**Hand-over after the visit: benchtop three-axis robot for two-part glue**

The customer makes bonding equipment and sells through dealers. Their buyers glue small housings by hand gun, and the beads wander. They want a bench robot that lays the bead from a two-part cartridge. Dealers install and repair it, so one small stock of spares should go a long way.

What they need:
- 300 machines a year. Parts and labour about €1,900, for a list price near €4,500.
- Needle travel 300 x 300 mm, and 100 mm vertically; 500 mm/s in the plane, 300 mm/s vertically.
- 10 kg of work and fixture, and 5 kg of extras at the needle besides the glue head.
- Position repeats within 0.05 mm.
- Bench space 750 mm wide with everything that moves, 650 mm deep without plugs, 850 mm high with hoses. Two people lift it: 45 kg at most.
- 50 ml 1:1 cartridges, barrels 21.5 mm apart, with bayonet mixers that end in a Luer tip. Luer needles.
- The glue needs 6 bar in the cartridge, which must never see more than 15 bar. Shop air varies from 0.4 to 0.6 MPa.
- Mixed glue sets within minutes. Whatever it has wetted must come off without tools. Beads must end cleanly.
- On a stop or mains failure, motion and glue stop; a standing head may sink 3 mm at most.
- Existing fixtures bolt down with M4 on a 25 mm grid.
- 110 to 230 V; USB, RS232 and a nine-pin hand pendant.
- Single shift, in workshops with dust and glue drips.

Their own shop mills, turns, welds, bends sheet and assembles. Nearby suppliers cast, forge, mould, extrude, stamp, print, coil springs, paint, anodise and populate boards.

---

## What the bench and the glue ask for

I want full speed within 0.1 s, so 5 m/s² in the plane and 3 m/s² vertically. The glue sets the other load: at least 6 bar with air at 0.4 MPa, at most 15 bar at 0.6 MPa.

## Who moves: the work or the bridge

| Layout | At the limits | Result |
|---|---|---|
| Table moves under a fixed bridge | 10 kg load + 1.7 kg table: 11.7 × 5 = 58 N | chosen |
| Bridge moves over fixed work | about 19 kg: 95 N | beyond the 84 N of the motor below |
| Arm on one column | end-loaded, it bends 64 times as far as the same beam held at both ends | lost |

The head crosses on a 464 mm beam between two columns. Carriage, vertical axis, head and extras come to about 11.5 kg, so X also needs 58 N.

## Half a metre a second at this price

A ball screw of 10 mm lead would turn at 3,000 rpm, where a stepper has little torque left. A 20-tooth pulley of 3 mm pitch moves 60 mm a turn: 500 rpm. It costs less and needs no gearbox. All axes share pulley, idler, belt jaws and sensor, and only Z needs its own motor and belt, which keeps the dealers' stock small.

| Axis | Needed | Available (torque / 9.55 mm) |
|---|---|---|
| X | 58 N | 0.8 N m: 84 N |
| Y | 58 N | 84 N |
| Z | 7.7 kg × (9.8 + 3) = 99 N | 1.1 N m: 115 N |

The rest covers friction. The Z brake holds 2 N m / 9.55 mm = 209 N against 76 N of weight. A long spring carries 3 to 12 N of that, but nothing relies on it.

Profile rails guide each axis: two of 15 mm for Y, two of 12 mm for X, one of 15 mm for Z. On X the overhanging head makes about 11 N m. Over rails 60 mm apart that is 180 N, or 90 N a block, small for these blocks.

Each belt is open-ended. A toothed wedge squeezes six teeth of each end against a back jaw. On Z, preload is up to 157 N and a stop adds the brake's 209 N: 366 N / 6 = 61 N a tooth on average, a grip still to be tested. The idler's tension block is drawn back by one screw.

## A light frame from long profiles

Welded steel of equal walls would weigh 2.9 times as much as aluminium, against a 45 kg limit. Castings need patterns and more machining. At 300 a year, extrusion dies pay: slots, grooves and hollow cells come free, and rail seats are milled in one set-up. The sides are 26 x 118 mm, the columns 34 x 110, the beam 100 high and 110 deep. Dowels set the main joints.

## Keeping drips off the rails

Crowned covers lie over all three axes, and the carriages reach round them. On Y, the saddle's 8 mm plate runs in a 10.5 mm slot between bed wall and cover. Sheet decks close the base.

## Pressing two barrels at once

A motor and screw would meter better, but add a fourth drive. Shop air is there already. But at 0.6 MPa a 38 mm piston pushes with 680 N, and a barrel with a blocked outlet takes it all: 680 N / 293 mm² = 23 bar. So the filter regulator is sealed at 0.35 MPa, and a relief valve on its outlet tee must be fully open at 0.38 MPa. Two 19.3 mm bores have 585 mm² together:

| Cylinder bore | Both barrels at 0.35 MPa | One blocked barrel at 0.38 MPa |
|---|---|---|
| 32 mm | 4.8 bar: too low | 10.4 bar |
| **38 mm** | **6.8 bar** | **14.7 bar** |
| 50 mm | 11.7 bar | 25.5 bar: too high |

At 38 mm that is 397 N / 585 mm² and 431 N / 293 mm². The first leaves 46 N for seal friction. The 4 mm passage to the relief valve takes more air than the tee's 2.5 mm bore lets in from 0.6 MPa: area times absolute pressure is 12.6 × 0.48 = 6.0 N against 4.9 × 0.7 = 3.4 N. Both limits must be tested before release, and that the relief valve stays shut at 0.35 MPa.

One piston drives two rods, 84 mm far.

The valve's actuator must stand above the needle, so the cartridge leans. At 15° its lower end would run into the actuator; at 45° the feeder would reach 75 mm further out and use up nearly all the bench width. At 30° there are 23 mm between them.

## Shutting off glue that sets

Venting the feeder alone leaves pressure in the mixer, and the needle drips. So a 2 mm pin shuts a cone 25.5 mm above the needle's tip. A 20 mm compact cylinder strokes 5 mm; 3 mm are lost motion, so a spring seats the pin with 14 N. Glue at 7.4 bar pushes back with at most 2.3 N.

The valve body, socket, pin, seal and sleeve are thrown away with the mixer. That takes far more than 300 bodies a year, so body and socket are moulded. A thumb screw and a knob release the valve, another knob lets the feeder slide 18 mm up to free the mixer, and a wing screw holds the cartridge latch.

## Pieces and processes

| Pieces | Material | Process, and what it asks |
|---|---|---|
| Sides, columns, beam, bed, housings, covers, console | aluminium 6063-T6 | extruded, sawn, milled; constant section |
| Cross members, beam end plates | 6061-T6 | sawn from flat bar, drilled in jigs |
| Carriages, saddle, table, end blocks, Z caps, jaws, head and clamp pieces | 6061-T6 | milled from plate or bar; open channels, few set-ups |
| Barrel, cap, holder | 6061-T6 | turned |
| Floor, decks, rear panel, regulator brackets, flags | steel DC01 | laser-cut, some bent |
| Console and Y end plates, column caps, back cover, motor box floor | 5052-H32 | laser-cut |
| Tension blocks; idler pins | S235; C45 | laser and bend; turned |
| Feeder slide; needle angle | S235; brass | sawn from flat bar; milled from angle |
| Tappet, stem, pin, nut, cone, push rods, spring posts | stainless 303 | turned from bar |
| Piston, pads, seal sleeve | acetal | turned |
| Valve body, mixer socket | PP | moulded, welded by ultrasound |
| Springs; controller board | spring steel; FR4 | coiled; four layers |

Bought: rails, motors, pulleys, idlers, belts, sensors, chain, electrics, air units, compact cylinder and seals.

## Stops, wires and hoses

A 350 W supply takes 110 to 230 V and gives 24 V. The stop button's closed contact feeds the motor relay, the brake and the air valves' coils. Opening it cuts the drives, shuts the glue valve, vents the feeder and sets the brake. On mains failure a program could hang and keep the brake open, so a voltage monitor on the controller board opens the same circuit without it, once the 24 V falls to 22 V. The drives work down to 20 V. The brake must close in 15 ms: the head then falls ½ × 9.81 × 0.015² = 1.1 mm and takes another 0.6 mm to stop. At 20 ms it would sink 3.1 mm.

The pendant plugs in at the front, USB and RS232 at the rear. Three Z leads and four air tubes run up the left column and through one chain. From the carriage the tubes hang free, since the head moves only 100 mm.

## Building and servicing it

Join the sides and cross members, then fit the loaded floor. Build each axis on the bench and clamp its belt in the open, before the carriage goes on. Fit Y with its cover and table, the console, then left column, X beam and right column, then Z, whose leads and tubes are plugged in before its motor box closes. Lay the other cables and tubes, close duct, decks and beam, and add the glue head, regulators and rear panel. With that panel off and their earth wires undone, the decks slide out and the electrics lie open.

## Check against the note

| Target | Verdict |
|---|---|
| 300 x 300 x 100 mm | Met; the tip stops 0.5 mm above the table, so fixture and work share 100 mm |
| 10 kg, 5 kg, 500 and 300 mm/s | Forces suffice. Missed until all three motor pulleys have bearings of their own, see below; these are then to be tested |
| 0.05 mm repeatability | To be tested |
| 750 x 650 x 850 mm | Met: 660 (669 with the feeder slid up) x 547 x about 750 |
| 45 kg | Estimated at 35 kg; to be weighed |
| 6 to 15 bar | To be tested: 6.8 bar calculated before seal friction, and at most 14.7 bar in one barrel if its outlet is blocked |
| Cartridge, mixer, needle | Met: barrels 2 × 10.75 = 21.5 mm apart, bayonet, Luer tapers at mixer and needle |
| Tool-free change | Met: two knobs, a thumb screw, a wing screw and a knurled needle nut; 18 mm of lift frees the mixer |
| Clean bead end | To be tested; the passage below the seat stays full |
| Motion and glue stop; 3 mm sink | Missed in the plane: X and Y have no brake and coast, at worst into their buffers. To be tested, by stop button and by mains failure: the glue valve shuts and Z is braked, with 1.7 mm of sink calculated if its brake closes in 15 ms |
| M4 grid, supply, sockets | Met: 5 x 7 M4 holes 25 mm apart; 110 to 230 V; USB, RS232 and nine-pin pendant socket |
| Single shift, dust and drips | Guides covered; to be tested. The fan and the floor's slots still need dust filters, and the life of belts and seals has to be worked out |
| Cost | Not costed; parts and labour must be added up against €1,900 before release. Belts, shared drives, air feed and extrusions serve it |

Weak spots that remain:
- Belt preload alone pulls up to 250 N (Z: 315 N) on a bare motor shaft, where such motors are usually rated near 75 N. The front bearing would wear; I accept that on no axis, see below.
- There are no encoders, so lost steps show only at the next homing. Whether homing before each piece is enough has to be asked of the customer.
- Air sets pressure, not volume, so the flow changes as the glue thickens, and the bead with it. How much it may vary is open until the customer says.
- After a needle change the tip must be taught again.
- The X back jaw sits 0.1 mm from a guide block and must be set square.

## Falling head, coasting axes, overloaded motor shafts

- X and Y need power-off brakes like Z's: at 209 N / 11.7 kg = 18 m/s² they stop within 15 mm, 15 ms of closing included. The longer motors need more room: with Z's 30 mm brake, X's would stand 14 mm out of the beam's back, and Y's would reach 4 mm into the rear cross member. That room and the brakes' leads have to be worked out.
- Z's brake holds the head only through its overloaded motor shaft. That pulley needs bearings of its own, and so do X's and Y's, sized for the belt's pull, and room for them: at the motor end of its travel each carriage passes 1.5 mm in front of the pulley.

The model that follows has neither of these two changes yet; each holds up its release.

design.py (build123d, millimetres) builds the pieces and their assembly, and ends with product, the parts list, where each made piece names the folder of its shop programs. Its other words: bodies: what moves as one, the first standing still; joins: how the copies of a body hold; joints: a tree, each at 0 in the pose drawn; stops: copies that meet at the end of a range; loops: pins that close a linkage; couples: gears, screws, belts and cables; followers: pushed along until they touch; springs: their two ends; cables: drawn only; order: each copy with the way it comes from, and how far; show: about six seconds of the product at work; carries: the load of its use; yearly: how many are made in a year; spec: the ratings, loads, sizes and flows of such a product; drives: what moves each axis; tools: tool points with their payload. Part 1 of 5:

FILE: design.py
"""Benchtop three-axis robot for two-part glue, 300 x 300 x 100 mm."""

import math
from collections import defaultdict
from contextlib import contextmanager
from functools import cache

from build123d import *


# ---------------------------------------------------------------- base
FOOT_H, FOOT_X = 24, 174
BASE_HALF, BASE_L, BASE_H = 232, 480, 118
BASE_TOP = FOOT_H + BASE_H
SIDE_W, SIDE_WALL, SIDE_SKIN = 26, 5, 2.5
INNER_HALF = BASE_HALF - SIDE_W
SLOT_MOUTH, SLOT_LIP, SLOT_W, SLOT_D = 6.2, 2, 11, 6.5  # T-slot for M6 nuts
TOP_SLOT = 14  # from the outer face
PANEL_T = 2
EDGE_R = 0.5  # on the long edges of beam and axis covers
FLOOR_Z = FOOT_H + PANEL_T
DECK_T, DECK_Z, DECK_GROOVE, DECK_PLAY, DECK_FLOAT = 1.5, 138.5, 4, 0.2, 0.5
BAR_W, BAR_H, BAR_SCREWS, BED_SCREW = 40, 16, 10, 49  # cross members
LOW_BARS, HIGH_BARS = (20, 425), (130, 350)
LOW_Z, HIGH_Z = FLOOR_Z + BAR_H / 2, 116
REAR_SCREW_X = 216
WAY_Y, WAY_Z, WAY_W, WAY_H, WAY_R, GUARD_LIP = 436, 80, 50, 40, 8, 2  # cable way into the left column

NOSE_Y, NOSE_LOW, PLINTH_Y, PLINTH_TOP = -55, 83, -43, 67
CONSOLE_FLAT, CONSOLE_SLOPE, CONSOLE_WALL, CHEEK_T, CHEEK_LAP = 10, 42, 3, 3, 14
NOSE_TOP = BASE_TOP + (NOSE_Y + CONSOLE_FLAT) * math.tan(math.radians(CONSOLE_SLOPE))
CONSOLE_PORTS = [(-6, 135.5), (-49, 92), (-37, 30)]
CHEEK_SCREWS = [(7, 56), (7, 96)]
KEY_X, KEY_PITCH, KEY_D, STOP_D = 18, 51, 19, 22
BUTTONS_X, STOP_X = [KEY_X + k * KEY_PITCH for k in (0, 1, 3)], KEY_X + 2 * KEY_PITCH
PLINTH_Z, PENDANT_X, ROCKER_X = 48, -156, 140
PLINTH_WALL, PLINTH_BAND = 1.5, 24  # the wall is thinner behind socket and rocker, so that the plug goes right home
ROCKER_HOLE, DSUB_HOLE, DSUB_BODY, DSUB_PITCH = (28, 22), (20, 11.5), (19.3, 10.7), 25  # KCD4 rocker; DE-9 socket, mounted from behind

# electrics on the floor and the rear panel
SUPPLY_AT, SUPPLY_HOLES = (132, 272), (50, 150)
DRIVERS_AT, DRIVER_HOLES = [(-155 + 83 * k, 264) for k in range(3)], 112
BOARD_AT, BOARD, BOARD_T, BOARD_HOLES, STANDOFF_H = (-115, 110), (150, 100), 1.6, [(140, 90), (0, 64)], 10
RELAY_AT, RELAY_HOLES = (15, 95), 60
STRIP_AT, STRIP_HOLES, STRIP_PITCH, FUSES = (15, 172), 84, 12, (2, 4, 4, 4, 10)  # amperes: controller, three drivers, stop relay
SOLENOIDS_AT, SOLENOID_HOLES = [(90, 105), (150, 97)], 16
EARTH_AT, BONDS_AT = (150, 393), [(40 - 20 * k, 362) for k in range(5)]  # a stud for each protective conductor
REAR_STUD, DECK_STUD, CONSOLE_TAG = (105, 70), 225, (200, -42, CONSOLE_PORTS[1][1])
DUCT, DUCT_WALL, DUCT_Y, DUCT_Z, DUCT_SCREWS = (250, 25, 16), 1.5, 187, 71, 200  # keeps the mains cables apart, on the right side
VENT_AT, VENT_SLOT, VENT_PITCH, VENTS = (-115, 110), (80, 4), 8, 7
INLET_AT, INLET_HOLE, INLET_HOLES = (150, 92), (28, 32), 36
FAN_AT, FAN_HOLES, FAN_D = (-110, 84), 50, 56
SERIAL_AT, USB_AT, USB_HOLE, USB_HOLES = (60, 106), (60, 78), (13, 12), 28
# the controller's sockets: x, y, JST series, ways; only sockets with the same pin-out take the same plug
SOCKETS = {"power": (62, 22, "VH", 2), "stop": (62, -2, "XA", 2), "relay": (62, -18, "XH", 2),
           "x driver": (-48, 42, "XH", 4), "y driver": (-28, 42, "XH", 4), "z driver": (-8, 42, "XH", 4),
           "x home": (10, 42, "XH", 3), "y home": (25, 42, "XH", 3), "z home": (40, 42, "XH", 3), "fan": (54, 42, "XA", 3),
           "pendant": (-50, -42, "XA", 4), "home key": (-32, -42, "PH", 2), "purge key": (-19, -42, "PH", 2), "start key": (-6, -42, "PH", 2),
           "valve": (9, -42, "XH", 2), "feeder": (22, -42, "XH", 2), "return": (36, -42, "XH", 2), "brake": (50, -42, "XH", 2),
           "serial": (-66, -14, "PH", 3), "usb": (-66, 14, "PH", 4)}

# air units on the right side
REGULATOR_X, REGULATORS_Y, PORT_Z, BRACKET_Z = 262, (60, 255), 98, 122
BRACKET_T, BRACKET_W, BRACKET_DROP, BRACKET_SCREWS, BONNET_D = 2, 40, 34, 24, 30
AIR_HOLES_Y, AIR_HOLE_D = (REGULATORS_Y[0] + 40, REGULATORS_Y[1] + 38), 10

# ---------------------------------------------------------------- bridge
COLUMN_W, COLUMN_D, COLUMN_TOP = 34, 110, 500
COLUMN_Y = BASE_L - COLUMN_D
COLUMN_L = COLUMN_TOP - FOOT_H - 2 * PANEL_T
COLUMN_IN, COLUMN_OUT, COLUMN_END = 5, 3, 8  # walls
COLUMN_LINES = (20, 90)
COLUMN_BOLTS_Y, COLUMN_DOWELS, PLUG_D = (385, 455), [(400, 48), (445, 128)], 11
BEAM_H, BEAM_Z = 100, 450
BEAM_WAY_Z = 458

# ---------------------------------------------------------------- what the three axes share
# Each axis is laid out in a frame of its own: u along the travel toward the motor, v across, w away from the motor's face.
BED_T, BLOCK_W, PLATE_T = 5, 30, 8
PLATE_W = BLOCK_W + PLATE_T
MOTOR, MOTOR_L, MOTOR_HOLES, PILOT_D, SHAFT_D, SHAFT_FLAT = 57, 56, 47.14, 38.1, 8, 3.5  # NEMA 23
Z_MOTOR_L, BRAKE_D, BRAKE_L = 64, 48, 30
TEETH, TOOTH_PITCH, BELT_B, BELT_W = 20, 3, 15, 19  # HTD 3M belt; its middle stands at BELT_W
PITCH_R = TEETH * TOOTH_PITCH / 2 / math.pi
LAND_R, BACK_R, TIP_R, TOOTH_R, GROOVE_R = 9.17, 10.4, 8, 0.9, 1
WHEEL_D, WHEEL_B, WHEEL_RIM = 22, 19, 1
BEARING_BORE, BEARING_RING, BEARING_D, STACK = 6, 7.8, 13, 16  # the idler's two 686 bearings, and the length over both
SLIDER_T, SLIDER_B, SLIDER_L, LUG_U, LUG_TOP, LOCKS_U, LOCK_PLAY = 4, 26, 37, -16, 25, (18, 28), 3
PIN_FOOT, PIN_HEAD, PIN_TIGHT, COLLAR_H = 14, 0.7, 0.03, 1.5
BEARING_W = BED_T + SLIDER_T + COLLAR_H
JAW_U, JAW_H, JAW_SIDES, JAW_SCREWS, GRIP_TEETH = -10.5, 18, (-5.6, 16.4), (13, 13.4), 6  # GRIP_TEETH: of each end of the belt
WEDGE_H, WEDGE_TOP, WEDGE_SLOPE, WEDGE_SCREWS, BELT_SQUEEZE, JAW_LEAD_IN = 15, 6.5, 15, (9, 5.4), 0.2, 0.8
# Jaws and flag clear sensor and wheels by 11.5 beyond the travel; the buffers end an overrun at full speed and load within 10.
FLAG_T, FLAG_U, FLAG_L, FLAG_FOOT, FLAG_DROP, FLAG_SCREWS, FLAG_V = 1.5, 18.5, 20, 11, 13, 6, -5.5
SENSOR_U, SENSOR_FOOT, SENSOR_HOLES, LEAD_HOLE, LEAD_HOLE_D = 28, -11, 3.5, -5, 12
BUFFER_D, BUFFER_L, BUFFER_W, SPACER_L = 10, 15, 33, 15
RIB_IN, DATUM_H, SEAT_STOCK = 20, 1, 0.5
# profile rails: width, height, hole pitch; blocks: width, length, height over the seat, skirt gap, holes across, along and deep
RAIL_15, RAIL_12 = (15, 10, 40), (12, 8, 25)
BLOCK_15H, BLOCK_15C, BLOCK_12H = (32, 58.8, 16, 4, 25, 25, 4), (32, 42.1, 16, 4, 25, 20, 4), (27, 45.4, 13, 3, 20, 20, 3.5)

# Y, the table
Y_FRAME = Location(Plane((0, BASE_L / 2, HIGH_Z + BAR_H / 2), x_dir=(0, 1, 0), z_dir=(0, 0, 1)))
Y_TRAVEL, Y_POSE, Y_PULLEY, Y_IDLER = 300, -36, 201, -201
Y_HALF, Y_WALL, Y_WALL_TOP, Y_PLATE_T = 61, 7, 28.5, 3
Y_BED_L = BASE_L - 2 * Y_PLATE_T
Y_RAIL_V, Y_RAIL_L, Y_RIB, Y_BLOCK_U = 34, 430, 44, 30
Y_COVER = (39, 46, 48, 40)  # skirt, shoulder, crown, half of the flat
Y_COVER_PORT, Y_PLATE_SCREW = (56.5, 42.6), (45, 27)
END_BLOCK_T, END_BLOCK_HALF = 10, 53.5
Y_BUFFER_V = 14  # the buffers stand aside, clear of the pulley and of the idler's take-up
SADDLE_L, SADDLE_HALF, SADDLE_CHEEK, SADDLE_TOP = 120, 72, 10, 54
TABLE, TABLE_GRID, TABLE_HOLES, TABLE_SCREWS = (140, 200, 10), 25, (5, 7), 40
TABLE_V = SADDLE_HALF - SADDLE_CHEEK / 2

# X, the carriage
X_FRAME = Location(Plane((0, COLUMN_Y + PLATE_W, BEAM_Z), x_dir=(1, 0, 0), z_dir=(0, -1, 0)))
X_TRAVEL, X_POSE, X_PULLEY, X_IDLER = 300, 0, 201, -201
BEAM_BACK, BEAM_LIP, BEAM_WALL, BEAM_ROOM = PLATE_W - COLUMN_D, 5, 4, 31.5
X_RAIL_V, X_RAIL_L, X_RIB, X_BLOCK_U, X_BLOCK_SUNK = 30, 420, 38.5, 26, 3
BEAM_BOLTS = [(s * v, w) for v, w in ((X_RAIL_V, 9), (40, -57)) for s in (-1, 1)]
BEAM_DOWELS = [(s * 35, 3) for s in (-1, 1)]
BACK_COVER, BACK_SCREWS = (462, 90, 1.5), [(u, v) for u in (-216, 0, 216) for v in (-40, 40)]
X_COVER_L, X_COVER_HALF, X_COVER, X_COVER_SCREW = 514, 39, (46, 52, 55, 20), (252, 15)
END_PLATE = (23, 70, X_COVER[0] - PLATE_W)
X_CARRIAGE_L, ARM_IN, X_ARM_OUT, X_FLANGE = 98, 40, 44, (54, 44, 58)  # flange: edge, back, front
Z_BOLTS, Z_DOWELS = [(u, v) for u in (-39.5, 30) for v in (-47.5, 47.5)], [(4, -47.5), (4, 47.5)]

# Z, the head
Z_BACK, Z_MID = COLUMN_Y + PLATE_W - X_FLANGE[2], 455
Z_FRAME = Location(Plane((0, Z_BACK, Z_MID), x_dir=(0, 0, 1), z_dir=(0, -1, 0)))
Z_TRAVEL, Z_POSE, Z_PULLEY, Z_IDLER, Z_BELT_V = 100, -36, 102, -108, -16
Z_L, Z_HALF, Z_WALL, Z_FRONT, Z_CAP_T = 282, 50, 6, 39, 7
Z_RAIL_V, Z_RAIL_L, Z_RIB, Z_STRIP, Z_BLOCK_U = 19, 250, (4, 29), (-35.4, 15), 32
Z_PORTS = [(s * (Z_HALF - Z_WALL / 2), w) for s in (-1, 1) for w in (8, 32)]
Z_COVER_HALF, Z_COVER, Z_COVER_SCREW = 39.5, (Z_FRONT, 43.5, 46, 20), 15
Z_ARM_OUT, Z_FLANGE_BACK, Z_FACE = 43.5, 40, 49
Z_LEAD_HOLE, Z_LEAD_NOTCH = (136, -30), 9
TENSION_SUNK = 4.2
BOX_D, BOX_H, BOX_WALL, BOX_BOSS = 108, 68, 2.5, 9  # motor box
BOX_PORTS = [(Z_HALF - BOX_BOSS / 2, -BOX_BOSS / 2), *[(s * (Z_HALF - BOX_BOSS / 2), BOX_BOSS / 2 - BOX_D) for s in (-1, 1)]]
BULKHEADS = [(41.5, -16 - 15 * k) for k in range(4)]
POST_V, POST_TOP, POST_LOW, POST_D, POST_H, POST_NECK = -38, 135, -48, 6, 11, 7.5
SPRING_WIRE, SPRING_D, SPRING_COILS, SPRING_FREE = 0.9, 10, 105, 112  # long and soft, so that its hooks last; it pulls 3 to 12 N
SPRING_WOUND = 2  # N of initial tension
SPRING_L = POST_TOP - Z_POSE - POST_LOW - POST_D

# cable chain, 15 x 30 inside
LINK_PITCH, LINK_H, LINK_HALF, LINK_INSIDE, LINK_BEND = 20, 19.4, 19, 15, 33
CHAIN_Y, CHAIN_START, CHAIN_NOSE = 429, -170, 50
CHAIN_Z = COLUMN_TOP + LINK_H / 2
LYING_LINKS, CHAIN_TURNS = 12, [0] * 4 + [17.5] + [29] * 5 + [17.5] + [0] * 4  # the turn at each pin of the rolling links
CHAIN_SCREWS, CHAIN_WAY = [(-200, CHAIN_Y + s * 23.5) for s in (-1, 1)], (-194, 28)
CHAIN_HEAD_SCREWS = [(40, CHAIN_Y + s * 9) for s in (-1, 1)]

# ---------------------------------------------------------------- glue head
TOOL, TOOL_T, TAIL_W, TAIL_L = 110, 10, 77, 90
TOOL_Y, TOOL_Z = Z_BACK - Z_FACE, Z_MID + Z_POSE
FACE = Location(Plane((0, TOOL_Y, TOOL_Z), x_dir=(1, 0, 0), z_dir=(0, -1, 0)))  # the plates' frame: x right, y up
TOOL_BOLTS = [(x, y) for y in (40, 5, -30) for x in (-47.5, 47.5)]
HEAD_BOLTS = [(x, 25 - 20 * k) for k in range(5) for x in (-25, 25)]
TAIL_HOLES = [(x, -61 - 39.5 * k) for k in range(3) for x in (-33.5, 33.5)]
HEAD_W, HEAD_L, HEAD_T, HEAD_LEG, POCKET, POCKET_Y = 66, 180, 10, 18, (30, 100, 4), -15
LEAN, FEED_REACH, NEEDLE_X, TEE_Z = 30, 185, 2, 230
ARM_T, ARM_HALF, ARM_TOP, ARM_TOE, ARM_SOLE, ARM_WINDOW = 10, 32, 81, -188, 235, (14, -162, -6)
ARM_Y = TOOL_Y - TOOL_T - HEAD_T
FEED_RISE = 30
NEEDLE_Y = ARM_Y - ARM_T - FEED_RISE
FEEDER = Pos(NEEDLE_X, NEEDLE_Y, TEE_Z) * Rot(0, LEAN, 0) * Pos(0, 0, FEED_REACH)  # z up the cylinder from the holder's mouth
ARM = FEEDER * Pos(0, FEED_RISE + ARM_T, 0) * Rot(90, 0, 0)
VALVE = Pos(NEEDLE_X, NEEDLE_Y, TEE_Z)  # where the mixer's line meets the needle's
ARM_BOLTS, CLAMP_BOLTS, HEAD_SUNK = [(-23, -98), (-23, -116)], 15, 5.2
CLAMP_B, CLAMP_GAP, CLAMP_SCREW, CLAMP_EAR, CLAMP_FLAT, CLAMP_RISE = 14, 1, 27, 20, 22, 27
CLAMP_S = ARM_TOP - CLAMP_B / 2
RUNNER_B, RUNNER_T, RUNNER_LOW, RUNNER_SUNK, RUNNER_PLAY, LOCK_S = 40, 6, 33, 5, 0.2, 42  # the feeder's slide and its knob
FEEDER_LIFT, FEEDER_SPARE = 18, 3  # up, to change the mixer; down, for a mixer that is short
RUNNER_FACE = FEED_RISE + RUNNER_SUNK - RUNNER_T
BARREL_D, BORE_D, HOLDER_D, HOLDER_BAND, HOLDER_L, CAP_D, CAP_S, CAP_L = 44, 38, 55, 15, 32, 47, 131, 33
THREAD_D, THREAD_L, SEAL_W, SEAL_D, SOCKET_D, SOCKET_L = 42, 6.5, 2.5, 40.1, 42.5, 11  # M42 x 1
TWIN, TUBE_D, TUBE_BORE, LIP_R, CARTRIDGE_L = 10.75, 22, 19.3, 14, 87  # 50 ml 1:1 cartridge
LEDGE, LIP_T, KEYHOLE, PAD_D, PAD_T, PAD_S, PLUG_L = 2.5, 3, 18, 18, 5, 6, 7
ROD_D, ROD_L, ROD_STUD, BUSH_D, BUSH_L, ROD_SEAL = 8, 94, 12, 12, 6, (10.4, 2)
PISTON_L, PISTON_GROOVE, PISTON_PLAY, ROD_PLAY = 28, (33, 4, 14), 0.3, 0.1
FEED_STROKE, HOLDER_PORT = 84, 18.5
LATCH_FLAT, LATCH_SEAT, LATCH_TOE, LATCH_S, LATCH_DOWELS, LATCH_PLAY = 26.5, 18, 9, 10.5, 8, 0.2
# the valve, from the point where the mixer's line meets the needle's
YOKE_LEFT, YOKE_WALL, YOKE_LOW, YOKE_SHELF, YOKE_ROOF, YOKE_TOP, YOKE_TOE = -33, 12, 16, 23.5, 71.5, 78, 5
YOKE_BOLTS, TOE_BOLTS, YOKE_LEG = [(-27, 54), (-27, 70)], [(-16, 19.7), (-5, 19.7)], 46
COMPACT, COMPACT_H, COMPACT_HOLES, COMPACT_PILOT, COMPACT_PORTS = 34, 25.5, 12, 15, (7, 19)  # 20 x 5 compact cylinder
VALVE_STROKE, PIN_LIFT = 5, 2  # the piston runs from end to end; a spring seats the pin, with 14 N
ANGLE_B, ANGLE_T, ANGLE_SUNK, ANGLE_LOW, ANGLE_SEAT, ANGLE_TOE, ANGLE_TOP, KNOB_Z = 24, 5, 3, -3.5, 1.5, 10, 66.5, 31
CLOSE_FIT, ANGLE_PLAY = 0.05, 0.15
ANGLE_SLOT = ANGLE_B + ANGLE_PLAY
CONE_D, CONE_SEAT, CONE_TIP, CONE_OUT = 12, 11, 6.6, 1.5  # the knob's cone draws the angle up by a countersink, and locks it
BODY_D, FLANGE_TOP, NECK_D, NECK_TOP, SPIGOT_D, SPIGOT_END, NOSE_END = 12, 3, 7, 20, 10, -9.5, -17
BRANCH_D, BRANCH_X, FLARE_D, PORT_S, FLARE_S, LEAD_IN = 6.6, 3.7, 8, 20, 21.5, 1
RIDGE_H, RIDGE_B, RIDGE_FLANK, RIDGE_LAND = 0.4, 0.5, 30, 0.45  # energy director; RIDGE_LAND lies between it and the inlet
RIDGE_RISE = 2  # it runs on above the inlet, to where the socket's wall is full
RIB_B, RIB_REACH, RIB_LOW = 3, 7.5, -2.5  # keys the valve in the angle
LUER, LUER_TIP, LUER_MOUTH, LUER_L = 0.03, 4, 4.3, 7.5  # ISO 80369-7; LUER: the 6% taper, on the radius
PIN_D, PIN_TIP, SEAT_Z, ORIFICE_D, OUTFLOW_D, INLET_D, CHAMBER_D = 2, 0.8, -2, 1.2, 1.6, 2, 3.6
GLAND_D, GLAND_Z, GLAND_L, GLAND_CORD, SLEEVE_HEAD, SLEEVE_TIGHT = 4.5, 9.5, 2, 1.5, (6, 1), 0.08
STEM_D, STEM_LOW, STEM_SUNK, STEM_TOP, TAPPET_TOP, THUMB_Z, TIP_Z = 8, 28, 7, 67.5, 63.5, 31, -27.5
SHANK_D, SHANK_LOW, SHANK_PLAY, CROSS_PIN, CROSS_Z, SPRING_SEAT, OVERRUN = 5, 54.5, 0.1, 2, 60.5, 37, 2.5  # inside the tappet
SEAT_WIRE, SEAT_SPRING_D, SEAT_COILS, SEAT_FREE = 0.6, 4.7, 14, 28
NUT_D, NUT_TOP, NUT_THREAD, HUB_D, HUB_RIM, HUB_SEAT = 13, ANGLE_LOW, 7.5, 6.2, 7.8, -12.5

# ---------------------------------------------------------------- holes and other features
UP, DOWN, RIGHT, LEFT, BACK, FRONT = (Vector(*v) for v in ((0, 0, 1), (0, 0, -1), (1, 0, 0), (-1, 0, 0), (0, 1, 0), (0, -1, 0)))
ORIGIN, CUT, STANDING = (0, 0, 0), Mode.SUBTRACT, (Align.CENTER, Align.CENTER, Align.MIN)
PITCH = {3: 0.5, 4: 0.7, 5: 0.8, 6: 1, 8: 1.25}
CLEAR = {3: 3.4, 4: 4.5, 5: 5.5, 6: 6.6}
COARSE = {3: 3.6, 4: 4.8}  # for covers whose screws span a sawn length
SUNK = {3: (6.2, 3.5), 4: (8, 4.5), 5: (9.5, 5.3), 6: (10.5, 6.5)}  # counterbores for ISO 4762 heads
RELIEF, TOMMY_D = 1.6, 2  # behind a turned thread; a cross hole to tighten a round piece by
POINT = 0.5 / math.tan(math.radians(59))  # a twist drill's point, in diameters
DOWEL_D, DOWEL_L, DOWEL_SUNK, DOWEL_TIGHT, DOWEL_FIT = 4, 10, 5.5, 3.98, 4.05


def at(point, way=UP):
    """A place whose z points that way."""
    way = Vector(way)
    return Location(Plane(Vector(*point), x_dir=BACK if abs(way.X) > 0.99 else RIGHT - way * way.X, z_dir=way))


def grid(along, across, z=0, centre=(0, 0)):
    """The corners of a rectangle of holes."""
    return [(centre[0] + x, centre[1] + y, z) for x in sorted({-along / 2, along / 2}) for y in sorted({-across / 2, across / 2})]


def block(x0, x1, y0, y1, z0, z1, mode=Mode.ADD):
    with Locations((min(x0, x1), min(y0, y1), min(z0, z1))):
        Box(abs(x1 - x0), abs(y1 - y0), abs(z1 - z0), align=Align.MIN, mode=mode)


def rod(d, length, points=(ORIGIN,), way=UP, mode=Mode.ADD):
    with Locations(*[at(p, way) for p in points]):
        Cylinder(d / 2, length, align=STANDING, mode=mode)


def turned(profile, points=(ORIGIN,), way=UP, mode=Mode.ADD):
    """Revolves a profile of (radius, height) about each point."""
    with BuildSketch(Plane.XZ) as half:
        Polygon(*profile, align=None)
    with Locations(*[at(p, way) for p in points]):
        add(revolve(half.sketch, Axis.Z, mode=Mode.PRIVATE), mode=mode)


def hexagon(flats, height, point=ORIGIN, way=UP, mode=Mode.ADD):
    with BuildSketch(at(point, way)) as outline:
        RegularPolygon(flats / 2, 6, major_radius=False)
    extrude(outline.sketch, height, mode=mode)


def window(point, way, w, h, r, depth):
    with BuildSketch(at(point, way)) as outline:
        RectangleRounded(w, h, r)
    extrude(outline.sketch, depth, mode=CUT)


def drill(points, way, d, depth):
    rod(d, depth, points, way, CUT)


def blind(points, way, d, depth):
    turned([(0, 0), (d / 2, 0), (d / 2, depth), (0, depth + POINT * d)], points, way, CUT)


def tap(points, way, m, depth):
    """A blind thread; its core hole runs three pitches further."""
    core, deep = m - PITCH[m], depth + 3 * PITCH[m]
    turned([(0, 0), (m / 2, 0), (m / 2, depth), (core / 2, depth), (core / 2, deep), (0, deep + POINT * core)], points, way, CUT)


def counterbore(points, way, m, depth, sunk=None):
    drill(points, way, CLEAR[m], depth)
    drill(points, way, SUNK[m][0], sunk or SUNK[m][1])


def countersink(points, way, m, depth):
    """For ISO 10642 heads, 2.24 d across."""
    r, head = CLEAR[m] / 2, 1.12 * m
    turned([(0, 0), (head, 0), (r, head - r), (r, depth), (0, depth)], points, way, CUT)


def dowel_seats(points, way):
    blind(points, way, DOWEL_TIGHT, DOWEL_SUNK + 1.5)


def slot(plane, start, end, width, depth):
    """Between two centres on a plane, cut along its normal."""
    with BuildSketch(plane) as outline:
        SlotCenterPoint((Vector(*start) + Vector(*end)) / 2, end, width)
    extrude(outline.sketch, depth, mode=CUT)


def strip(x0, x1, y0, y1, mode=Mode.ADD):
    """A rectangle in a sketch, by its edges."""
    with Locations((min(x0, x1), min(y0, y1))):
        Rectangle(abs(x1 - x0), abs(y1 - y0), align=Align.MIN, mode=mode)


def corners(sketch, *points):
    return [v for v in sketch.vertices() if any(math.dist((v.X, v.Y), p) < 0.01 for p in points)]


def angle_section(t, r, foot, leg):
    """A bent strip: the outer corner at the origin, the foot along x, the leg along y."""
    with BuildSketch() as section:
        Polygon((0, 0), (foot, 0), (foot, t), (t, t), (t, leg), (0, leg), align=None)
        fillet(corners(section, (t, t)), r)
        fillet(corners(section, (0, 0)), r + t)
    return section.sketch


def seen(frame, place, point):
    """A point given at one place, as the other frame sees it."""
    return (frame.inverse() * place * Pos(*point)).position


# ================================================================ base
@cache
def side_section():
    """x from the outer face inward, y up from the underside."""
    low, high, deck = LOW_Z - FOOT_H, HIGH_Z - FOOT_H, DECK_Z - FOOT_H
    inner, web = SIDE_W - SIDE_SKIN, SLOT_D + SIDE_SKIN
    with BuildSketch() as section:
        strip(0, SIDE_W, 0, BASE_H)
        fillet(section.vertices(), 1)
        for y in (low, high):
            strip(0, SLOT_LIP, y - SLOT_MOUTH / 2, y + SLOT_MOUTH / 2, CUT)
            strip(SLOT_LIP, SLOT_D, y - SLOT_W / 2, y + SLOT_W / 2, CUT)
        strip(TOP_SLOT - SLOT_MOUTH / 2, TOP_SLOT + SLOT_MOUTH / 2, BASE_H - SLOT_LIP, BASE_H, CUT)
        strip(TOP_SLOT - SLOT_W / 2, TOP_SLOT + SLOT_W / 2, BASE_H - SLOT_D, BASE_H - SLOT_LIP, CUT)
        strip(SIDE_W - DECK_GROOVE, SIDE_W, deck, deck + DECK_T + 2 * DECK_PLAY, CUT)
        # chambers
        strip(SIDE_WALL, inner, low + 8, high - 8, CUT)
        strip(web, inner, low + 5.5, high - 5.5, CUT)
        strip(SIDE_WALL, inner, high + 8, BASE_H - web, CUT)
        strip(web, inner, high + 5.5, high + 8, CUT)
        strip(web, inner, 0, low - 5.5, CUT)
    return section.sketch


BARS = [(y, z) for ys, z in ((LOW_BARS, LOW_Z), (HIGH_BARS, HIGH_Z)) for y in ys]
BAR_BOLTS = [(y + s * BAR_SCREWS, z) for y, z in BARS for s in (-1, 1)]
COLUMN_BOLTS = [(y, z) for y in COLUMN_BOLTS_Y for z in (LOW_Z, HIGH_Z)]
BRACKET_BOLTS = [(y + s * BRACKET_SCREWS / 2, PORT_Z) for y in REGULATORS_Y for s in (-1, 1)]


def side_features():
    """What both sides share, drawn as the left one."""
    face = lambda holes, x=0: [(x, y, z - FOOT_H) for y, z in holes]
    extrude(Plane.XZ * side_section(), -BASE_L)
    drill(face(BAR_BOLTS), RIGHT, CLEAR[6], SIDE_W)
    drill(face(BAR_BOLTS), RIGHT, SUNK[6][0], SLOT_LIP)
    drill(face(COLUMN_BOLTS, SLOT_D), RIGHT, 6, SIDE_W)
    drill(face(BARS, SLOT_D), RIGHT, DOWEL_FIT, SIDE_W)
    drill(face(COLUMN_DOWELS), RIGHT, DOWEL_TIGHT, SIDE_WALL)
    drill(face(CHEEK_SCREWS), RIGHT, 3, SIDE_WALL)
    tap([(BASE_HALF - REAR_SCREW_X, BASE_L, z - FOOT_H) for z in (LOW_Z, HIGH_Z)], FRONT, 4, 10)


@cache
def make_left_side():
    with BuildPart() as side:
        side_features()
        window((0, WAY_Y, WAY_Z - FOOT_H), RIGHT, WAY_W + 3 * GUARD_LIP, WAY_H + 3 * GUARD_LIP, WAY_R + GUARD_LIP, SIDE_W)
    return side.part


@cache
def make_right_side():
    with BuildPart() as side:
        side_features()
        drill([(0, y, z - FOOT_H) for y, z in BRACKET_BOLTS], RIGHT, 4, SIDE_WALL)
        drill([(0, y, PORT_Z - FOOT_H) for y in AIR_HOLES_Y], RIGHT, AIR_HOLE_D, SIDE_W)
        drill(grid(0, DUCT_SCREWS, DUCT_Z - FOOT_H, (SIDE_W, DUCT_Y)), LEFT, 3, SIDE_SKIN)
        mirror(about=Plane.YZ, mode=Mode.REPLACE)
    return side.part


@cache
def make_cross_member():
    with BuildPart() as bar:
        Box(2 * INNER_HALF, BAR_W, BAR_H)
        for s in (-1, 1):
            tap(grid(0, 2 * BAR_SCREWS, 0, (s * INNER_HALF, 0)), LEFT * s, 6, 18)
            dowel_seats([(s * INNER_HALF, 0, 0)], LEFT * s)
        dowel_seats([(0, 0, BAR_H / 2)], DOWN)
        drill(grid(2 * BED_SCREW, 0, BAR_H / 2), DOWN, 5, BAR_H)
        drill(grid(2 * FOOT_X, 0, BAR_H / 2), DOWN, 6, BAR_H)
    return bar.part


def board_screws(z=0, centre=BOARD_AT):
    return [p for pattern in BOARD_HOLES for p in grid(*pattern, z, centre)]


FLOOR_STUDS = [*[p for c in DRIVERS_AT for p in grid(0, DRIVER_HOLES, 0, c)], *grid(0, RELAY_HOLES, 0, RELAY_AT), *grid(STRIP_HOLES, 0, 0, STRIP_AT)]
SOLENOID_SCREWS = [p for c in SOLENOIDS_AT for p in grid(SOLENOID_HOLES, 0, 0, c)]
FLOOR_SCREWS, FEET = ([p for y in LOW_BARS for p in grid(2 * x, 0, 0, (0, y))] for x in (BED_SCREW, FOOT_X))


@cache
def make_floor():
    with BuildPart() as floor:
        with BuildSketch():
            with Locations((0, BASE_L / 2)):
                RectangleRounded(2 * INNER_HALF - 1, BASE_L - 1, 2)
            with Locations(VENT_AT), GridLocations(0, VENT_PITCH, 1, VENTS):
                SlotOverall(*VENT_SLOT, mode=CUT)
        extrude(amount=PANEL_T)
        drill(FLOOR_SCREWS, UP, CLEAR[5], PANEL_T)
        drill(FEET, UP, CLEAR[6], PANEL_T)
        drill(grid(*SUPPLY_HOLES, 0, SUPPLY_AT) + SOLENOID_SCREWS, UP, CLEAR[4], PANEL_T)
        drill(board_screws(), UP, 4.2, PANEL_T)  # clinch standoffs
        drill([*FLOOR_STUDS, EARTH_AT, *BONDS_AT], UP, 4, PANEL_T)  # clinch studs
    return floor.part


REAR_SCREWS = [(s * REAR_SCREW_X, z, 0) for s in (-1, 1) for z in (LOW_Z, HIGH_Z)]


@cache
def make_rear_panel():
    with BuildPart() as panel:
        with BuildSketch():
            with Locations((0, FOOT_H + BASE_H / 2)):
                RectangleRounded(2 * BASE_HALF, BASE_H, 1.5)
            for centre, size in ((INLET_AT, INLET_HOLE), (SERIAL_AT, DSUB_HOLE), (USB_AT, USB_HOLE)):
                with Locations(centre):
                    RectangleRounded(*size, 1, mode=CUT)
            for y in range(-21, 22, 7):
                with Locations((FAN_AT[0], FAN_AT[1] + y)):
                    SlotOverall(round(math.sqrt(FAN_D**2 - 4 * y * y)) - 2, 4, mode=CUT)
        extrude(amount=PANEL_T)
        drill(REAR_SCREWS, UP, COARSE[4], PANEL_T)
        drill(grid(FAN_HOLES, FAN_HOLES, 0, FAN_AT), UP, CLEAR[4], PANEL_T)
        drill(grid(USB_HOLES, 0, 0, USB_AT) + grid(INLET_HOLES, 0, 0, INLET_AT) + grid(DSUB_PITCH, 0, 0, SERIAL_AT), UP, CLEAR[3], PANEL_T)
        drill([(*REAR_STUD, 0)], UP, 4, PANEL_T)  # clinch stud
    return panel.part


DECK_W = INNER_HALF - Y_HALF + 2 * (DECK_GROOVE - DECK_FLOAT)


@cache
def make_deck():
    with BuildPart() as deck:
        with BuildSketch():
            RectangleRounded(DECK_W, BASE_L - 2 * DECK_FLOAT, 1)
        extrude(amount=DECK_T)
        drill([(0, DECK_STUD, 0)], UP, 4, DECK_T)  # flush clinch stud for the earth strap
    return deck.part


def console_outline(back):
    """x is the robot's y, y its height."""
    bends = [(-CONSOLE_FLAT, BASE_TOP), (NOSE_Y, NOSE_TOP), (NOSE_Y, NOSE_LOW), (PLINTH_Y, PLINTH_TOP)]
    with BuildSketch() as outline:
        Polygon((back, FOOT_H), (back, BASE_TOP), *bends, (PLINTH_Y, FOOT_H), align=None)
        fillet(corners(outline, *bends), 6)
        fillet(corners(outline, (PLINTH_Y, FOOT_H)), 3.5)
    return outline.sketch


@cache
def console_section():
    with BuildSketch() as section:
        add(console_outline(0))
        offset(amount=-CONSOLE_WALL, kind=Kind.INTERSECTION, mode=CUT)
        strip(-CONSOLE_WALL, 0, FOOT_H + CONSOLE_WALL, BASE_TOP - 11, CUT)
        with Locations((PLINTH_Y + (PLINTH_WALL + CONSOLE_WALL) / 2, PLINTH_Z)):
            Trapezoid(PLINTH_BAND + 2 * (CONSOLE_WALL - PLINTH_WALL), CONSOLE_WALL - PLINTH_WALL, 45, rotation=90, mode=CUT)
        with Locations(*CONSOLE_PORTS):  # screw bosses
            Rectangle(8, 8)
        strip(CONSOLE_PORTS[1][0], CONSOLE_TAG[1], CONSOLE_TAG[2] - 4, CONSOLE_TAG[2] + 4)  # takes the earth screw
    return section.sketch


PANEL = Pos(0, (NOSE_Y - CONSOLE_FLAT) / 2, (NOSE_TOP + BASE_TOP) / 2) * Rot(CONSOLE_SLOPE, 0, 0)  # the middle of the sloping panel
PLINTH = at((0, PLINTH_Y, PLINTH_Z), FRONT)


@cache
def make_console():
    with BuildPart() as console:
        extrude(Plane.YZ * console_section(), BASE_HALF, both=True)
        with Locations(PANEL):
            drill([(x, 0, 0) for x in BUTTONS_X], DOWN, KEY_D + 0.2, CONSOLE_WALL)
            drill([(STOP_X, 0, 0)], DOWN, STOP_D + 0.3, CONSOLE_WALL)
        window((ROCKER_X, PLINTH_Y, PLINTH_Z), BACK, *ROCKER_HOLE, 1.5, PLINTH_WALL)
        window((PENDANT_X, PLINTH_Y, PLINTH_Z), BACK, *DSUB_HOLE, 2, PLINTH_WALL)
        drill([(PENDANT_X + s * DSUB_PITCH / 2, PLINTH_Y, PLINTH_Z) for s in (-1, 1)], BACK, CLEAR[3], PLINTH_WALL)
        for s in (-1, 1):
            tap([(s * BASE_HALF, y, z) for y, z in CONSOLE_PORTS], LEFT * s, 3, 7)
        tap([CONSOLE_TAG], FRONT, 4, 8)  # earth strap
    return console.part


@cache
def make_console_end():
    with BuildPart() as plate:
        extrude(console_outline(CHEEK_LAP), CHEEK_T, dir=UP)
        drill([(y, z, 0) for y, z in CONSOLE_PORTS + CHEEK_SCREWS], UP, CLEAR[3], CHEEK_T)
    return plate.part


@cache
def make_regulator_bracket():
    """The outer corner of the bend is the origin; the shelf runs along x, the leg up z."""
    reach = REGULATOR_X - BASE_HALF
    with BuildPart() as bracket:
        extrude(Plane.XZ * angle_section(BRACKET_T, BRACKET_T, reach + BRACKET_W / 2, BRACKET_DROP), BRACKET_W / 2, both=True)
        fillet(bracket.edges().filter_by(Axis.Z).group_by(Axis.X)[-1], 8)
        drill([(reach, 0, 0)], UP, BONNET_D + 0.5, BRACKET_T)
        drill([(0, s * BRACKET_SCREWS / 2, BRACKET_Z + BRACKET_T - PORT_Z) for s in (-1, 1)], RIGHT, CLEAR[4], BRACKET_T)
    return bracket.part


@cache
def make_controller_board():
    with BuildPart() as board:
        with BuildSketch():
            Rectangle(*BOARD)
        extrude(amount=BOARD_T)
        drill(board_screws(0, (0, 0)), UP, 3.2, BOARD_T)
    return board.part


# ================================================================ bridge
@cache
def column_section():
    """x from the inner face outward, y from the front face back."""
    with BuildSketch() as section:
        strip(0, COLUMN_W, 0, COLUMN_D)
        fillet(section.vertices(), 1.5)
        with Locations(((COLUMN_IN + COLUMN_W - COLUMN_OUT) / 2, COLUMN_D / 2)):
            RectangleRounded(COLUMN_W - COLUMN_IN - COLUMN_OUT, COLUMN_D - 2 * COLUMN_END, 1, mode=CUT)
        for y in COLUMN_LINES:
            strip(0, 0.8, y - 1, y + 1, CUT)
    return section.sketch


BEAM_ENDS, BEAM_PINS = ([(COLUMN_Y + PLATE_W - w, BEAM_Z + v) for v, w in holes] for holes in (BEAM_BOLTS, BEAM_DOWELS))
TENSION_END = (COLUMN_Y + PLATE_W - BELT_W, BEAM_Z)
BUFFER_END = (COLUMN_Y + PLATE_W - BUFFER_W, BEAM_Z + X_RAIL_V)
CAP_SCREWS = grid(0, COLUMN_D - COLUMN_END)


def on_column(holes, x=0):
    return [(x, y - COLUMN_Y, z - FLOOR_Z) for y, z in holes]


def column_features():
    """What both columns share, drawn as the right one."""
    extrude(column_section(), COLUMN_L)
    drill(on_column(COLUMN_BOLTS + BEAM_ENDS), RIGHT, CLEAR[6], COLUMN_IN)
    drill(on_column(COLUMN_BOLTS + BEAM_ENDS, COLUMN_W), LEFT, PLUG_D, COLUMN_OUT)
    drill(on_column(COLUMN_DOWELS + BEAM_PINS), RIGHT, DOWEL_FIT, COLUMN_IN)
    tap(on_column([BUFFER_END]), RIGHT, 4, 8)
    drill([(X_COVER_SCREW[0] - BASE_HALF, 0, BEAM_Z + s * X_COVER_SCREW[1] - FLOOR_Z) for s in (-1, 1)], BACK, 4, COLUMN_END)
    for z, way in ((0, UP), (COLUMN_L, DOWN)):
        tap([(COLUMN_W / 2, COLUMN_D / 2 + y, z) for _, y, _ in CAP_SCREWS], way, 3, 8)


@cache
def make_right_column():
    with BuildPart() as column:
        column_features()
    return column.part


@cache
def make_left_column():
    with BuildPart() as column:
        column_features()
        for point in on_column([(WAY_Y, WAY_Z), (WAY_Y, BEAM_WAY_Z)]):
            window(point, RIGHT, WAY_W, WAY_H, WAY_R, COLUMN_IN)
        drill(on_column([TENSION_END]), RIGHT, CLEAR[4], COLUMN_IN)
        drill(on_column([TENSION_END], COLUMN_W), LEFT, PLUG_D, COLUMN_OUT)
        mirror(about=Plane.YZ, mode=Mode.REPLACE)
    return column.part


@cache
def make_column_cap():
    with BuildPart() as cap:
        with BuildSketch():
            RectangleRounded(COLUMN_W, COLUMN_D, 1.5)
        extrude(amount=PANEL_T)
        drill(CAP_SCREWS, UP, CLEAR[3], PANEL_T)
    return cap.part


# ================================================================ beds of the three axes
def rail_holes(rail, length):
    count = int(length // rail[2]) + (length % rail[2] > 12)
    return [(k - (count - 1) / 2) * rail[2] for k in range(count)]


Y_SEAT, X_SEAT, Z_SEAT = BLOCK_W - BLOCK_15H[2], BLOCK_W - BLOCK_12H[2], BLOCK_W - BLOCK_15C[2]
Y_RAIL_SCREWS, X_RAIL_SCREWS, Z_RAIL_SCREWS = rail_holes(RAIL_15, Y_RAIL_L), rail_holes(RAIL_12, X_RAIL_L)[::2], rail_holes(RAIL_15, Z_RAIL_L)


def rib(inner, outer, rail_v, rail, seat, stock=0.0):
    """A rail's seat in a section, with the datum lip that the rail is pushed against."""
    edge = rail_v + math.copysign(rail[0] / 2 + stock, rail_v)
    strip(inner, outer, 0, seat + stock)
    strip(edge - math.copysign(2 * stock, rail_v), outer, 0, seat + DATUM_H)


def drive_seats(pulley, idler, home, v=0):
    """Motor seat, the tension block's lock screws and the home sensor's screws."""
    drill([(pulley, v, 0)], UP, PILOT_D + 0.1, BED_T)
    drill(grid(MOTOR_HOLES, MOTOR_HOLES, 0, (pulley, v)), UP, 4, BLOCK_W)
    drill([(idler + u, v, 0) for u in LOCKS_U] + grid(0, 2 * SENSOR_HOLES, 0, (home + SENSOR_U + SENSOR_FOOT, v)), UP, 3, BED_T)


def y_bed_section(stock=0.0):
    deck = DECK_Z - Y_FRAME.position.Z
    with BuildSketch() as section:
        strip(-Y_HALF, Y_HALF, 0, BED_T)
        for s in (-1, 1):
            strip(s * (Y_HALF - Y_WALL), s * Y_HALF, 0, Y_WALL_TOP)
            strip(s * (Y_HALF - DECK_GROOVE), s * Y_HALF, deck, deck + DECK_T + 2 * DECK_PLAY, CUT)
            rib(s * RIB_IN, s * Y_RIB, s * Y_RAIL_V, RAIL_15, Y_SEAT, stock)
    return section.sketch


Y_BED_BOLTS = [(y - BASE_L / 2, s * BED_SCREW, BED_T) for y in HIGH_BARS for s in (-1, 1)]
Y_BED_DOWELS = [y - BASE_L / 2 for y in HIGH_BARS]  # a hole and a slot square the bed to the frame
END_BLOCK_U = (Y_BED_L - END_BLOCK_T) / 2


@cache
def make_y_bed():
    with BuildPart() as bed:
        extrude(Plane.YZ * y_bed_section(), Y_BED_L / 2, both=True)
        drive_seats(Y_PULLEY, Y_IDLER, Y_TRAVEL / 2)
        drill([(u, s * Y_RAIL_V, 0) for u in Y_RAIL_SCREWS for s in (-1, 1)], UP, 3, Y_SEAT)
        drill(grid(2 * END_BLOCK_U, 2 * Y_RAIL_V), UP, 4, Y_SEAT)
        drill(Y_BED_BOLTS, DOWN, CLEAR[5], BED_T)
        drill([(Y_BED_DOWELS[0], 0, 0)], UP, DOWEL_FIT, BED_T)
        slot(Plane.XY, *grid(2, 0, 0, (Y_BED_DOWELS[1], 0)), DOWEL_FIT, BED_T)
        drill([(Y_TRAVEL / 2 + LEAD_HOLE, 0, 0)], UP, LEAD_HOLE_D, BED_T)
    return bed.part


def beam_section(stock=0.0):
    top = BEAM_H / 2
    with BuildSketch() as section:
        strip(-top, top, BEAM_BACK, PLATE_W)
        fillet(section.vertices(), 1)
        strip(BEAM_LIP - top, top - BEAM_LIP, BED_T, PLATE_W, CUT)
        strip(-BEAM_ROOM, BEAM_ROOM, BEAM_BACK, 0, CUT)
        fillet(corners(section, *[(s * v, w) for v, w in ((top - BEAM_LIP, PLATE_W), (BEAM_ROOM, BEAM_BACK)) for s in (-1, 1)]), EDGE_R)
        for s in (-1, 1):  # closed cells against twist
            strip(s * (BEAM_ROOM + 2.5), s * (top - BEAM_WALL), BEAM_BOLTS[-1][1] + 5, -1, CUT)
            strip(s * (BEAM_ROOM + 2.5), s * (top - BEAM_WALL), BEAM_BACK + 5, BEAM_BOLTS[-1][1] - 5, CUT)
            rib(s * RIB_IN, s * X_RIB, s * X_RAIL_V, RAIL_12, X_SEAT, stock)
    return section.sketch


def on_beam(x, y):
    return (x, BEAM_H / 2, COLUMN_Y + PLATE_W - y)


@cache
def make_beam():
    with BuildPart() as beam:
        extrude(Plane.YZ * beam_section(), BASE_HALF, both=True)
        drive_seats(X_PULLEY, X_IDLER, X_TRAVEL / 2)
        tap([(u, s * X_RAIL_V, X_SEAT) for u in X_RAIL_SCREWS for s in (-1, 1)], DOWN, 3, 8)
        drill([(X_TRAVEL / 2 + LEAD_HOLE, 0, 0)], UP, LEAD_HOLE_D, BED_T)
        for s in (-1, 1):
            tap([(s * BASE_HALF, v, w) for v, w in BEAM_BOLTS], LEFT * s, 6, 17)
            dowel_seats([(s * BASE_HALF, v, w) for v, w in BEAM_DOWELS], LEFT * s)
        drill([(u, v, BEAM_BACK) for u, v in BACK_SCREWS], UP, 3, 5)
        window(on_beam(CHAIN_WAY[0], CHAIN_Y), FRONT, CHAIN_WAY[1], CHAIN_WAY[1], 5, BEAM_H / 2 - BEAM_ROOM)
        tap([on_beam(*CHAIN_SCREWS[0])], FRONT, 3, 6.5)
        drill([on_beam(*CHAIN_SCREWS[1])], FRONT, 3, BEAM_WALL)
    return beam.part


def z_housing_section(stock=0.0):
    with BuildSketch() as section:
        strip(-Z_HALF, Z_HALF, 0, Z_FRONT)
        fillet(section.vertices(), 1.5)
        strip(Z_WALL - Z_HALF, Z_HALF - Z_WALL, BED_T, Z_FRONT, CUT)
        for s in (-1, 1):
            strip(s * Z_HALF, s * (Z_HALF - 1), 17, 23, CUT)
        rib(*Z_RIB, Z_RAIL_V, RAIL_15, Z_SEAT, stock)
        strip(Z_WALL - Z_HALF, Z_STRIP[0], 0, Z_STRIP[1])
    return section.sketch


def on_housing(holes, w=BED_T):
    """Holes of the X carriage as the Z housing sees them."""
    return [(BEAM_Z + v - Z_MID, -u, w) for u, v in holes]


@cache
def make_z_housing():
    with BuildPart() as housing:
        extrude(Plane.YZ * z_housing_section(), Z_L / 2, both=True)
        drive_seats(Z_PULLEY, Z_IDLER, Z_TRAVEL / 2, Z_BELT_V)
        tap([(u, Z_RAIL_V, Z_SEAT) for u in Z_RAIL_SCREWS], DOWN, 3, 8)
        drill(on_housing(Z_BOLTS), DOWN, CLEAR[5], BED_T)
        drill(on_housing(Z_DOWELS), DOWN, DOWEL_FIT, BED_T)
        slot(Plane.XY, Z_LEAD_HOLE, (Z_L, Z_LEAD_HOLE[1]), Z_LEAD_NOTCH, BED_T)  # the sensor's lead is laid in under the top cap
        tap([(POST_TOP, POST_V, Z_STRIP[1])], DOWN, 3, 7)
        for s in (-1, 1):
            tap([(s * Z_L / 2, v, w) for v, w in Z_PORTS], LEFT * s, 3, 8)
    return housing.part


# ================================================================ covers and ends
def crown(half, cover, base):
    """The outline of a crowned cover, closed along base."""
    _, shoulder, top, flat = cover
    with BuildSketch() as outline:
        with BuildLine():
            TangentArc((flat, top), (half, shoulder), tangent=(1, 0))
            Polyline((half, shoulder), (half, base), (-half, base), (-half, shoulder))
            TangentArc((-flat, top), (-half, shoulder), tangent=(-1, 0))
            Line((-flat, top), (flat, top))
        make_face()
    return outline.sketch

def cover_section(half, cover, skirt, ribs=0):
    """A crowned cover of 2 mm, with a skirt at each edge and, under its screws, two ribs."""
    base, shoulder, top, flat = cover
    with BuildSketch() as section:
        add(crown(half, cover, base))
        add(crown(half - skirt, (base, shoulder - 1.6, top - 2, flat), base), mode=CUT)
        fillet(corners(section, *[(s * v, w) for v, w in ((half, shoulder), (half, base), (half - skirt, base)) for s in (-1, 1)]), EDGE_R)
        for v in (-ribs, ribs) if ribs else ():
            strip(v - 4, v + 4, base, top - 1)
    return section.sketch


def y_cover_section():
    return cover_section(Y_HALF, Y_COVER, 8)


def x_cover_section():
    return cover_section(X_COVER_HALF, X_COVER, 2, X_COVER_SCREW[1])


def z_cover_section():
    return cover_section(Z_COVER_HALF, Z_COVER, 2, Z_COVER_SCREW)


@cache
def make_y_cover():
    with BuildPart() as cover:
        extrude(Plane.YZ * y_cover_section(), Y_BED_L / 2, both=True)
        for s in (-1, 1):
            tap([(s * Y_BED_L / 2, k * Y_COVER_PORT[0], Y_COVER_PORT[1]) for k in (-1, 1)], LEFT * s, 3, 7)
    return cover.part


X_COVER_SCREWS = grid(2 * X_COVER_SCREW[0], 2 * X_COVER_SCREW[1], X_COVER[2])
Z_COVER_SCREWS = grid(Z_L + Z_CAP_T, 2 * Z_COVER_SCREW, Z_COVER[2])


@cache
def make_x_cover():
    with BuildPart() as cover:
        extrude(Plane.YZ * x_cover_section(), X_COVER_L / 2, both=True)
        drill(X_COVER_SCREWS, DOWN, COARSE[4], X_COVER[2] - X_COVER[0])
    return cover.part


@cache
def make_z_cover():
    with BuildPart() as cover:
        extrude(Plane.YZ * z_cover_section(), Z_L / 2 + Z_CAP_T, both=True)
        drill(Z_COVER_SCREWS, DOWN, COARSE[3], Z_COVER[2] - Z_COVER[0])
    return cover.part


@cache
def make_beam_end_plate():
    """Its origin lies between the two screws."""
    edge = X_COVER_L / 2 - X_COVER_SCREW[0]
    with BuildPart() as plate:
        block(edge - END_PLATE[0], edge, -END_PLATE[1] / 2, END_PLATE[1] / 2, 0, END_PLATE[2])
        drill(grid(0, 2 * X_COVER_SCREW[1]), UP, CLEAR[4], END_PLATE[2])
    return plate.part


@cache
def make_beam_back_cover():
    with BuildPart() as cover:
        with BuildSketch():
            RectangleRounded(*BACK_COVER[:2], 2)
        extrude(amount=BACK_COVER[2])
        drill([(u, v, 0) for u, v in BACK_SCREWS], UP, CLEAR[3], BACK_COVER[2])
    return cover.part


Y_PLATE_SCREWS = {m: grid(2 * v, 0, Y_PLATE_T, (0, w)) for m, (v, w) in ((3, Y_COVER_PORT), (4, Y_PLATE_SCREW))}


@cache
def make_y_end_plate():
    with BuildPart() as plate:
        extrude(crown(Y_HALF, Y_COVER, DECK_Z + DECK_T + 2 * DECK_PLAY - Y_FRAME.position.Z), Y_PLATE_T, dir=UP)
        for m, points in Y_PLATE_SCREWS.items():
            drill(points, DOWN, CLEAR[m], Y_PLATE_T)
    return plate.part


@cache
def make_y_end_block():
    """x across the bed, y up from its underside, z toward the bed's end."""
    foot = Y_RAIL_V + RAIL_15[0] / 2 - 0.1
    with BuildPart() as end:
        with BuildSketch() as outline:
            strip(-foot, foot, Y_SEAT, PLATE_W)
            strip(-END_BLOCK_HALF, END_BLOCK_HALF, Y_SEAT + 6, PLATE_W)
            fillet(corners(outline, (-foot, Y_SEAT + 6), (foot, Y_SEAT + 6)), 3.5)
        extrude(amount=END_BLOCK_T / 2, both=True)
        counterbore([(0, BELT_W, END_BLOCK_T / 2)], DOWN, 4, END_BLOCK_T)
        drill([(Y_BUFFER_V, BUFFER_W, END_BLOCK_T / 2)], DOWN, 4, END_BLOCK_T)
        drill(grid(2 * Y_PLATE_SCREW[0], 0, END_BLOCK_T / 2, (0, Y_PLATE_SCREW[1])), DOWN, 4, END_BLOCK_T)
        counterbore(grid(2 * Y_RAIL_V, 0, 0, (0, PLATE_W)), FRONT, 4, PLATE_W - Y_SEAT, 7)
    return end.part


def z_cap_features(back, outer, way):
    """x across the housing, y forward from its back, z up; outer is the face that the screws enter."""
    with BuildSketch() as outline:
        strip(-Z_HALF, Z_HALF, back, Z_FRONT)
        fillet(outline.vertices(), 1.5)
    extrude(outline.sketch, Z_CAP_T)
    drill([(v, w, 0) for v, w in Z_PORTS], UP, CLEAR[3], Z_CAP_T)
    drill([(Z_RAIL_V, BUFFER_W, outer)], way, 4, Z_CAP_T)
    tap(grid(2 * Z_COVER_SCREW, 0, Z_CAP_T / 2, (0, Z_FRONT)), FRONT, 3, 6)


@cache
def make_z_bottom_cap():
    with BuildPart() as cap:
        z_cap_features(0, 0, UP)
        counterbore([(Z_BELT_V, BELT_W, 0)], UP, 4, Z_CAP_T, TENSION_SUNK)
    return cap.part


CHAIN_HEAD_HOLES = [(-x, Z_BACK - y) for x, y in CHAIN_HEAD_SCREWS]


@cache
def make_z_top_cap():
    with BuildPart() as cap:
        z_cap_features(-BOX_D, Z_CAP_T, DOWN)
        drill([(v, w, 0) for v, w in BOX_PORTS], UP, CLEAR[3], Z_CAP_T)
        drill([(v, w, 0) for v, w in CHAIN_HEAD_HOLES], UP, 3, Z_CAP_T)
        drill([(v, w, 0) for v, w in BULKHEADS], UP, 10, Z_CAP_T)  # M10 x 1
    return cap.part


@cache
def motor_box_section():
    with BuildSketch() as section:
        strip(-Z_HALF, Z_HALF, -BOX_D, 0)
        strip(BOX_WALL - Z_HALF, Z_HALF - BOX_WALL, BOX_WALL - BOX_D, 0, CUT)
        with Locations(*BOX_PORTS):
            Rectangle(BOX_BOSS, BOX_BOSS)
        fillet(corners(section, (-Z_HALF, -BOX_D), (Z_HALF, -BOX_D)), 1.5)
    return section.sketch


@cache
def make_motor_box():
    with BuildPart() as box:
        extrude(motor_box_section(), BOX_H)
        window((-Z_HALF, Z_BACK - CHAIN_Y, BOX_H), RIGHT, 2 * LINK_HALF + 1, 2 * LINK_H, 3.5, BOX_WALL)
        for z, way in ((0, UP), (BOX_H, DOWN)):
            tap([(v, w, z) for v, w in BOX_PORTS], way, 3, 8)
    return box.part


@cache
def make_motor_box_floor():
    with BuildPart() as plate:
        with BuildSketch(), Locations((0, -BOX_D / 2)):
            RectangleRounded(2 * Z_HALF, BOX_D, 1.5)
        extrude(amount=PANEL_T)
        drill([(v, w, 0) for v, w in BOX_PORTS], UP, CLEAR[3], PANEL_T)
    return plate.part


# ================================================================ carriages
def block_screws(guide, u, rails):
    return [p for v in rails for s in (-1, 1) for p in grid(guide[5], guide[4], PLATE_W, (s * u, v))]


def jaw_screws(v=0):
    return grid(2 * JAW_SCREWS[0], 0, PLATE_W, (JAW_U, v + JAW_SCREWS[1]))


def jaw_holes(v=0):
    """For the back jaw's screws, and for the heads of the two that draw the toothed jaw."""
    counterbore(jaw_screws(v), DOWN, 3, PLATE_T)
    drill(grid(2 * WEDGE_SCREWS[0], 0, PLATE_W, (JAW_U, v + WEDGE_SCREWS[1])), DOWN, SUNK[3][0], PLATE_T)


def flag_screws(v=0, w=BLOCK_W):
    return grid(2 * FLAG_SCREWS, 0, w, (FLAG_U, v + FLAG_V))


Y_BLOCK_SCREWS = block_screws(BLOCK_15H, Y_BLOCK_U, (-Y_RAIL_V, Y_RAIL_V))
X_BLOCK_SCREWS = block_screws(BLOCK_12H, X_BLOCK_U, (-X_RAIL_V, X_RAIL_V))
Z_BLOCK_SCREWS = block_screws(BLOCK_15C, Z_BLOCK_U, (Z_RAIL_V,))


def yoke_section(arm_out, edge, back, front):
    """A carriage that reaches round its cover: plate, two arms, two flanges."""
    with BuildSketch() as section:
        strip(-arm_out, arm_out, BLOCK_W, front)
        strip(-edge, edge, back, front)
        strip(-ARM_IN, ARM_IN, PLATE_W, front, CUT)
    return section.sketch
